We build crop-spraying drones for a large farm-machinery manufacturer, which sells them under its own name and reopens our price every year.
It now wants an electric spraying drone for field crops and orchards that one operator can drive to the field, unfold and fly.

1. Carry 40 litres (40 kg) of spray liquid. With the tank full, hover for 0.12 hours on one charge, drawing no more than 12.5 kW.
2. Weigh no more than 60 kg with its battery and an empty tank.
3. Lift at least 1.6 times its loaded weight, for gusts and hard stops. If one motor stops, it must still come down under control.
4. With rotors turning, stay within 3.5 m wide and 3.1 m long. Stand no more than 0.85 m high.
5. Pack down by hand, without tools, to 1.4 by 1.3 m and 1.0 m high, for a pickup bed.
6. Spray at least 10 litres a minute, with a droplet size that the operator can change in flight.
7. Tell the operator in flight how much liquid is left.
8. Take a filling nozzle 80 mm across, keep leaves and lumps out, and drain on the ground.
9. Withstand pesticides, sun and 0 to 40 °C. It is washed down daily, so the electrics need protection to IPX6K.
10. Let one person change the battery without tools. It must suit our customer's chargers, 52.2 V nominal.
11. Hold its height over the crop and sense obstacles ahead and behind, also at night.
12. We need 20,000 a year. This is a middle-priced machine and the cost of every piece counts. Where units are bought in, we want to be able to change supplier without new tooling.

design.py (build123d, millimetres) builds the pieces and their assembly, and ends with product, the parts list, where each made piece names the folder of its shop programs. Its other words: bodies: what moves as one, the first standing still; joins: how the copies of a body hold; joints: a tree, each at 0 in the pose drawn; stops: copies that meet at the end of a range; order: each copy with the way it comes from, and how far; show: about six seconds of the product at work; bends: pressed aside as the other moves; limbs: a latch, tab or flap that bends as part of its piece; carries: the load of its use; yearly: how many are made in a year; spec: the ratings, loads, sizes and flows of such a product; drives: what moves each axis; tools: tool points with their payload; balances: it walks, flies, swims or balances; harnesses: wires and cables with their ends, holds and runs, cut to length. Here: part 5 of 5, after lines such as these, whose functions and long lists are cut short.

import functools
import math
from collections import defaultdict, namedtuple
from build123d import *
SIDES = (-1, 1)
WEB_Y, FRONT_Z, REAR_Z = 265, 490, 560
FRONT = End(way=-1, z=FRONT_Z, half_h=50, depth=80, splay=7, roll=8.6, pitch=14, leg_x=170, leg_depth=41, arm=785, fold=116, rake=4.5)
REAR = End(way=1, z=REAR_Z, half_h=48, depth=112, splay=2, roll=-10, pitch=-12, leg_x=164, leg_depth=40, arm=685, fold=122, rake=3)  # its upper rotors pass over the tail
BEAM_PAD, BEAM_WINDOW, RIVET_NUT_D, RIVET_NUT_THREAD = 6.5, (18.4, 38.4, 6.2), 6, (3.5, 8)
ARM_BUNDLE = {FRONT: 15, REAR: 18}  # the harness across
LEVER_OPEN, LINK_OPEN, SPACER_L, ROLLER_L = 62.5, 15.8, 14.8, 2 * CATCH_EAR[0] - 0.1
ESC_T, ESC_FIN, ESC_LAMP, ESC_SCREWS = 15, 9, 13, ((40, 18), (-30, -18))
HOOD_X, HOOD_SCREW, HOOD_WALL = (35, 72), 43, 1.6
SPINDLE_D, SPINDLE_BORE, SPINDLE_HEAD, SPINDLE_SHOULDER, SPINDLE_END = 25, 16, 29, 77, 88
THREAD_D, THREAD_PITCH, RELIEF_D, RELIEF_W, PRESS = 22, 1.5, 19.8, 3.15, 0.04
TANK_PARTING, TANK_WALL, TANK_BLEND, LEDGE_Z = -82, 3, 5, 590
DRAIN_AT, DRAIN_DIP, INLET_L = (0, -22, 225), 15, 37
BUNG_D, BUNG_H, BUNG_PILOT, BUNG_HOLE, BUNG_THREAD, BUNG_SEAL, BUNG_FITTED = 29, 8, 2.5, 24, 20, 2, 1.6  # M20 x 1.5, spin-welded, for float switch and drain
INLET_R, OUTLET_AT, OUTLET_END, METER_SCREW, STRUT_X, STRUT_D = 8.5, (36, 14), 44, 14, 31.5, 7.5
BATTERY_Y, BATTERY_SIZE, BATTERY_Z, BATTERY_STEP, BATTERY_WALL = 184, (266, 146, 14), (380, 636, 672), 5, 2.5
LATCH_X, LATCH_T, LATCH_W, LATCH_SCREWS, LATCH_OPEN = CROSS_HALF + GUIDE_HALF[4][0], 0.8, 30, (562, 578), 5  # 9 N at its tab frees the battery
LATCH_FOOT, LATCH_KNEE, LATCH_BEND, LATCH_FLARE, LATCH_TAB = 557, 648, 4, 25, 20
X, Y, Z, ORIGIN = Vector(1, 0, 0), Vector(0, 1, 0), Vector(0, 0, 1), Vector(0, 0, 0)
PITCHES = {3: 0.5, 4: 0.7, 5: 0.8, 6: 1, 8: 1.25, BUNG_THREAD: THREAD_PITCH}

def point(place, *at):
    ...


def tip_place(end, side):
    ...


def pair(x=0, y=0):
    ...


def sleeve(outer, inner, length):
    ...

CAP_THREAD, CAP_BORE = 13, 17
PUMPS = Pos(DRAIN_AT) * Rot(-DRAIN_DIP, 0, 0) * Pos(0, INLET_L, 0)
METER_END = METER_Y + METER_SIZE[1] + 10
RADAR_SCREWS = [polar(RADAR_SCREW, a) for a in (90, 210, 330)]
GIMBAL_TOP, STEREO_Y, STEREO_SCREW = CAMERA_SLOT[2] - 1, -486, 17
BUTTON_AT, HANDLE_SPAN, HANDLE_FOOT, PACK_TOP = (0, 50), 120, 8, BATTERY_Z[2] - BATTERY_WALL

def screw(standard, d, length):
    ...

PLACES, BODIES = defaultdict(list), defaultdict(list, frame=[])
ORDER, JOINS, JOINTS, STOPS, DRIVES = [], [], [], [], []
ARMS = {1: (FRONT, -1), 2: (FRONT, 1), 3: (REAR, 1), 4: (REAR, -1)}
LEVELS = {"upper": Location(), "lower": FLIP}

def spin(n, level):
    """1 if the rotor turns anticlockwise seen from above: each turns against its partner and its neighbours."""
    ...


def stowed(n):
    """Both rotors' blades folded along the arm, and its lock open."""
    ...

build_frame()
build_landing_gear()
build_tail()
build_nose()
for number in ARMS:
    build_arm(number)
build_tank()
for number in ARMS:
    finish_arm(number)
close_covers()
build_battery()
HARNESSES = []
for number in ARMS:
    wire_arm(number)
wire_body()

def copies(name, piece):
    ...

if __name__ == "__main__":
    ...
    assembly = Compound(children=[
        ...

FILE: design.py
        *copies("Tapping screw 2.9x13", screw("TAPPING", 2.9, 13)),  # Tapping screw 2.9x13
        *copies("Tapping screw 2.9x9.5", screw("TAPPING", 2.9, 9.5)),  # Tapping screw 2.9x9.5
        *copies("Washer M3", sleeve(7, 3.2, 0.5)),  # Washer M3
    ])


# ---------------------------------------------------------------- the product

def made(material, finish, *names, **more):
    return {name: {"folder": name.lower().replace(" ", "_"), "material": material, "finish": finish, **more} for name in names}


def bought(what, grams, finish="black plastic", material="PC", **more):
    return {"bought": what, "grams": grams, "finish": finish, "material": material, **more}


def thread(d, start, end, male=False, pitch=None):
    return {"male": male, "d": d, "pitch": pitch or PITCHES[d], "from": start, "to": end}


BLACK, CHARCOAL, PALE, COATED, ANODISED = "#1d1e20 plastic", "#33363a plastic", "#b9c0c4 plastic", "#232528 paint", "black anodised aluminium"
MOTOR = "frameless outrunner motor 10033, 48 rpm/V, 52 V 4000 W, 36 slots 42 poles"
ESC = "sealed speed controller 14S 52 V 120 A, PWM and CAN on an M5 socket, 5.5 mm bullets, with overcurrent trip and indicator lamp"
SPINNER = "sealed brushless motor 52 V 400 W with driver, 14000 rpm, liquid-cooled end shield"
PUMP_DRIVE = "sealed brushless pump motor 52 V 100 W with driver and magnet cup"
SCANNER = "scanning radar 12 V 12 W with motor and rotary coupler"
WEIGHER = "compression load cell 50 kg, flanged, with swivel plate"
GIMBAL = "pilot camera 12 V 3 W on a tilt gimbal motor, CAN and USB video"
NOSE_THREAD = [thread(THREAD_D, ORIGIN, Z * CAP_THREAD, pitch=THREAD_PITCH)]
BUNG_STUD = [thread(BUNG_THREAD, ORIGIN, Z * -(BUNG_H + BUNG_FITTED), True, THREAD_PITCH)]
STANDARDS = {"Screw": "ISO4762", "Button screw": "ISO7380", "Tapping screw": "TAPPING", "Nut": "ISO10511", "Washer": "ISO7089"}
FLYING = {f"{level} rotor {n}": 1080 * spin(n, level) for n in ARMS for level in LEVELS}
STOWED = {name: angle for n in ARMS for name, angle in stowed(n).items()}
SPRAYING = {"atomizer 3": -1440, "atomizer 4": -1440, "pump 1": 1440, "pump 2": -1440}

product = {
    "name": "Coaxial eight-rotor crop sprayer, 40 L",
    "yearly": 20000,
    "pieces": {
        **made("aluminium A380", COATED, "Front frame", "Rear frame", "Hinge fork", "Arm root", "Lock lever", "Stator carrier", "Rotor bell"),
        **made("aluminium A380", "#b4b8bc paint", "Motor base", "Rear motor base"),
        **made("aluminium 6061-T6", "aluminium", "Bearing spacer"),
        **made("stainless steel 303", "stainless steel", "Catch roller"),
        **made("aluminium 6063-T6", ANODISED, "Left beam", "Right beam", "Cross member", "Battery guide", "Cell bracket"),
        **made("aluminium 6061-T6", ANODISED, "Left hoop", "Right hoop", "Front brace", "Rear brace"),
        **made("aluminium 6061-T6", ANODISED, "Spindle cap", "Lance nut", threads=NOSE_THREAD),
        **made("aluminium 7075-T6", "aluminium", "Spindle", threads=[thread(THREAD_D, Z * SPINDLE_END, Z * (SPINDLE_SHOULDER + RELIEF_W), True, THREAD_PITCH)]),
        **made("aluminium 6061-T6", ANODISED, "Blade clamp"),
        **made("stainless steel 304", COATED, "Lock link"),
        **made("PPS-GF40", CHARCOAL, "Upper blade CCW", "Upper blade CW", "Lower blade CCW", "Lower blade CW"),
        **made("PA6-GF30", CHARCOAL, "Lance body", "Lance cover"),
        **made("PA6-GF30", BLACK, "Left socket", "Right socket", "Left tee shell", "Right tee shell", "Arm hook", "Arm rest", "ESC saddle", "Plug hood", "Atomizer disc"),
        **made("PPS-GF40", BLACK, "Pump can", "Impeller"),
        **made("PA6-GF30 V0", CHARCOAL, "Signal tray", "Power tray", "Avionics cover"),
        **made("PC-ABS V0", "#454a50 plastic", "Battery case", "Battery lid"),
        **made("ASA", PALE, "Nose cover", "Chin cover", "Tail cover", "Tail floor", "Radome"),
        **made("HDPE", "#eef0ee plastic", "Tank"),
        **made("HDPE", BLACK, "Tank bung", threads=[thread(BUNG_THREAD, Z * BUNG_H, ORIGIN, pitch=THREAD_PITCH)]),
        **made("HDPE", BLACK, "Tank peg", "Pump mount"),
        **made("PP-GF30", BLACK, "Pump body"),
        **made("PP", CHARCOAL, "Tank cap", "Strainer"),
        **made("stainless spring steel 301", "stainless steel", "Battery latch", flexible=True),
        **made("foam", "#3a3c3f foam", "Motor guard"),
        **made("FR4", BLACK, "Signal board", "Power board"),
        "Front arm tube": bought("roll-wrapped carbon tube 50 x 46, ground, cut to 699 and drilled", 325, "#26282b plastic", "carbon fibre"),
        "Rear arm tube": bought("roll-wrapped carbon tube 50 x 46, ground, cut to 599 and drilled", 280, "#26282b plastic", "carbon fibre"),
        "Stator": bought(MOTOR, 820, "copper", "electrical steel"),
        "Magnet ring": bought(MOTOR, 350, "#3a3d41 paint", "steel"),
        "Speed controller": bought(ESC, 230, "#3c4044 paint", "aluminium", threads=[thread(4, (HOOD_SCREW, 0, ESC_T + ESC_FIN), (HOOD_SCREW, 0, ESC_T + ESC_FIN - 7))]),
        "Arm lamp": bought(ESC, 10, "#e8605c plastic"),
        "Bearing inner ring": {"bought": "BEARING 6805"},  # sealed, clearance C3
        "Bearing outer ring": {"bought": "BEARING 6805"},
        "Circlip": bought("shaft circlip DIN 471 25 x 1.2", 2, "blackened steel", "spring steel", flexible=True),
        "Friction washer": bought("nylon thrust washer 18 x 32 x 1", 0.6, material="PA6"),
        "Wave washer": bought("wave spring washer 16.6 x 24 x 0.3, free height 2, 150 N at 1", 0.6, "stainless steel", "stainless spring steel", flexible=True),
        "Hinge bush": bought("flanged composite bush 10 x 12 x 7", 3, "bronze", "bronze"),
        "Main bolt": bought("hexagon shoulder bolt 10 x 80, M8, stainless A4-80", 62, "stainless steel", "stainless steel 316", threads=[thread(8, Z * -80, Z * -92, True)]),
        "Link bolt": bought("hexagon shoulder bolt 8 x 80, M6, stainless A4-80", 38, "stainless steel", "stainless steel 316", threads=[thread(6, Z * -80, Z * -89, True)]),
        "Guard screw": bought("low-head shoulder screw 6 x 4, M4, stainless", 2.5, "stainless steel", "stainless steel 304", threads=[thread(4, ORIGIN, Z * -7, True)]),
        "Link spacer": bought("nylon spacer sleeve 8.2 x 12 x 14.8", 1, material="PA6"),

        "Arm buffer": bought("push-in domed rubber buffer 18 x 14.3, 80 Shore A", 3.5, "black rubber", "rubber EPDM"),
        "Cable bush": bought("rubber cable bush 11 x 8, for a 16 mm bore", 1, "black rubber", "rubber EPDM"),
        "Rivet nut": bought("flush blind rivet nut M4, knurled, 10.5 long before setting", 1.1, "stainless steel", "stainless steel 304", threads=[thread(4, *(Z * z for z in RIVET_NUT_THREAD))]),
        "Hose grommet": bought("rubber grommet 8 x 16 x 3", 1.5, "black rubber", "rubber EPDM"),
        **{name: bought(f"slit strain-relief grommet {ARM_BUNDLE[end]} x 32 x 15", 14, "black rubber", "rubber EPDM") for name, end in (("Front arm grommet", FRONT), ("Rear arm grommet", REAR))},
        "Connector seal": bought("perimeter seal 84 x 18 x 1.5 of the battery connector", 3, "black rubber", "silicone"),
        "Tray damper": bought("silicone damping grommet 11 x 8 with flanged steel sleeve for M4, 30 N/mm", 1.2, "black rubber", "silicone"),
        "Blind rivet": bought("stainless blind rivet 4.8 x 12, dome, grip 6 to 8, set wet in sealant", 2.6, "stainless steel", "stainless steel 316", set=True),
        "Flange bolt M6x16": bought("hex flange bolt M6 x 16, stainless A4-80, DIN 6921", 8.2, "stainless steel", "stainless steel 316", threads=[thread(6, ORIGIN, Z * -16, True)]),
        "Dowel": {"bought": "ISO2338 6x16", "finish": "stainless steel"},
        "Diamond pin": bought("diamond dowel pin 6 x 16, shank ground to m6, relieved head 5.96 x 8, hardened stainless", 2.9, "stainless steel", "stainless steel 420"),
        "Lever pin": {"bought": "ISO2338 5x36"},
        "Pump pin": bought("ground shoulder screw 4 x 22.5, M3, stainless A4", 3, "stainless steel", "stainless steel 316", threads=[thread(3, ORIGIN, Z * 6, True)]),
        "Arm detector": bought("flat all-metal inductive proximity switch 12 V, NPN, range 3 mm on aluminium, IP68", 6, material="PBT"),
        "Lead clip": bought("self-adhesive cable clip for a 3 mm lead", 0.3, material="PA6"),
        "Link aerial": bought("rod aerial 2.4 and 5.8 GHz, flanged, SMA", 18),
        "Aerial nut": bought("gland nut M22 x 1.5 with a cone, bore 11.4", 12, material="PA6", threads=NOSE_THREAD),
        "Position aerial": bought("RTK helix aerial, M12 x 1 stud", 60, "#a9aeb2 plastic", threads=[thread(12, ORIGIN, Z * -11, True, 1)]),
        "Atomizer motor": bought(SPINNER, 220, "#3c4044 paint", "aluminium"),
        "Atomizer shaft": bought(SPINNER, 9, "stainless steel", "stainless steel 316", threads=[thread(3, Z * -13, Z * -4)]),
        "Drip valve": bought("anti-drip check valve with sealed push-in elbow, for 8 mm hose", 12, material="PP"),
        "Pump motor": bought(PUMP_DRIVE, 230, COATED, "aluminium"),
        "Drive magnet": bought(PUMP_DRIVE, 90, "steel", "steel"),
        "Impeller magnet": bought("plastic-encapsulated neodymium ring magnet 22 x 10 x 13 with a flat, 4 poles", 26, material="neodymium"),
        "Pump seal": {"bought": "ORING 46x1.5", "material": "rubber FKM"},
        "Flow meter": bought("two-channel electromagnetic flow meter 12 V 1 W, with sockets for pumps and float, and push-on ports with seals", 160, material="PP"),
        "Float switch": bought("float level switch, M20 x 1.5, fitted from outside", 18, material="PP", threads=BUNG_STUD),
        "Drain plug": bought("screw plug M20 x 1.5 with collar", 7, material="PP", threads=BUNG_STUD),
        "Outlet filter": bought("top-hat strainer 16 x 55, 100 mesh, stainless", 5, "stainless steel", "stainless steel 316"),
        "Inlet seal": {"bought": "ORING 21x2.5", "material": "rubber FKM"},
        "Pump insert": {"bought": "INSERT M4x8"},
        **{name: bought("flat sealing ring 20 x 27 x 2, FKM", 1, "black rubber", "rubber FKM") for name in ("Float seal", "Drain seal")},
        "Cap gasket": bought("channel gasket 103.4 x 110.5, closed-cell FKM foam", 3, "black foam", "foam"),
        "Relief valve": bought("snap-in pressure and vacuum relief valve with seal, opens at 5 mbar, for a 12 mm hole", 2, material="PP"),
        "Load cell": bought(WEIGHER, 42, COATED, "aluminium"),
        "Load pad": bought(WEIGHER, 10, "aluminium", "aluminium"),
        "Radar drive": bought(SCANNER, 260, "#7d858d paint", "aluminium", threads=[thread(4, (*at, 0), (*at, 10)) for at in RADAR_SCREWS]),
        "Radar array": bought(SCANNER, 110, "green plastic"),
        "Rear radar": bought("backward and downward radar 12 V 4 W", 190),
        "Camera mount": bought(GIMBAL, 90, threads=[thread(4, (s * STEREO_SCREW, STEREO_Y - 24, GIMBAL_TOP), (s * STEREO_SCREW, STEREO_Y - 24, GIMBAL_TOP - 9)) for s in SIDES]),
        "Pilot camera": bought(GIMBAL, 35, CHARCOAL),
        "Stereo camera": bought("stereo camera module 12 V 4 W, two pairs of lenses, CAN and USB video", 110),
        "Work light": bought("twin LED work light 12 V 10 W", 70, COATED, "aluminium"),
        "Light lens": bought("twin LED work light 12 V 10 W", 3, "white plastic"),
        "Radio module": bought("cased radio, video and RTK receiver module 12 V 8 W, two USB video inputs", 130, "#8d9094 paint", "aluminium"),
        "Spray module": bought("cased spray controller module 12 V 2 W, two CAN ports", 110, "#8d9094 paint", "aluminium"),
        "Battery connector": bought("blade battery connector, 6 blades of 60 A a pole, 360 A, 620 A for 10 s, for board mounting", 70, "brass", "copper"),
        "Power outlet": bought("shrouded pair of 8 mm bullet contacts, 150 A, for board mounting", 22),
        "Cell pack": bought("lithium pouch cell pack 14S 52.2 V 36 Ah in an aluminium frame, with protection, thermistor, fuse, power switch and a blade socket that floats 1.5 mm", 13200, "aluminium", "aluminium",
                            threads=[thread(5, (*at, PACK_TOP), (*at, PACK_TOP - 12)) for at in pair(x=HANDLE_SPAN / 2)]),
        "Battery handle": bought("bridge handle 120, counterbored for M5", 35, material="PA6"),
        **{name: {"bought": f"{STANDARDS[kind]} {size}", "finish": "stainless steel"} for name in PLACES for kind, _, size in [name.rpartition(" ")] if kind in STANDARDS},
        "Nut M12": {"bought": "ISO4035 M12x1"},
    },
    "bodies": BODIES,
    "joins": JOINS,
    "joints": JOINTS,
    "stops": STOPS,
    "bends": [[f"Arm buffer-{k}", f"Front arm tube-{k}"] for k in (1, 2)],  # squeezed by a sixth as the tube passes, and a little once it is home
    "limbs": [{"name": "battery latch", "of": "Battery latch-1", "box": [[-1, -LATCH_W, LATCH_SCREWS[1] + 5], [LATCH_TAB, LATCH_W, LATCH_KNEE + 2 * LATCH_TAB]],
               "at": [LATCH_X, BATTERY_Y, LATCH_SCREWS[1] + 5], "axis": Y, "range": [0, LATCH_OPEN]}],
    "drives": DRIVES,
    "harnesses": HARNESSES,
    "order": ORDER,
    "balances": True,
    "tools": [{"on": "Tank-1", "at": (0, TANK_PARTING, FRONT_Z), "payload_kg": 40}],
    "carries": [{"on": ["Load pad-1", "Load pad-2", "Load pad-3"], "newtons": 400}],
    "show": [
        {"light": True, "seconds": 0.2},
        {"move": {**FLYING, **SPRAYING, "radar scan": 720, "camera tilt": 60}, "seconds": 3.5, "steady": True},
        {"move": {**{name: angle + STOWED[name] for name, angle in FLYING.items()}, "camera tilt": 0}, "seconds": 0.7},
        {"move": {name: angle for name, angle in STOWED.items() if "blade" in name or "lever" in name}, "seconds": 0.7},
        {"move": {f"link {n}": LINK_OPEN for n in ARMS}, "seconds": 0.2},
        *({"move": {f"arm {n}": end.fold for n in ARMS if ARMS[n][0] is end}, "seconds": 0.9} for end in (FRONT, REAR)),
    ],
    "spec": {
        "grams": 56200, "volts": 52.2, "watts": 13800, "run_hours": 0.12,
        "loads": [{"on": base, "newtons": 400, "way": Z, "at": tip_place(*ARMS[n]).position} for n, base in ((1, "Motor base-1"), (3, "Rear motor base-1"))]  # both rotors at full thrust; 236 in hover at 96.2 kg
        + [{"in": "Tank-1", "bar": 0.1}],  # the tank is vented: only the liquid's own head, at twice its weight
        "flows": [{"of": "water", "bar": 1.6, "in": point(PUMPS, 0, 4 - INLET_L, 0), "out": point(PUMPS, s * OUTLET_AT[0], METER_END - 2, OUTLET_AT[1]), "bore": 5} for s in SIDES],
    },
}
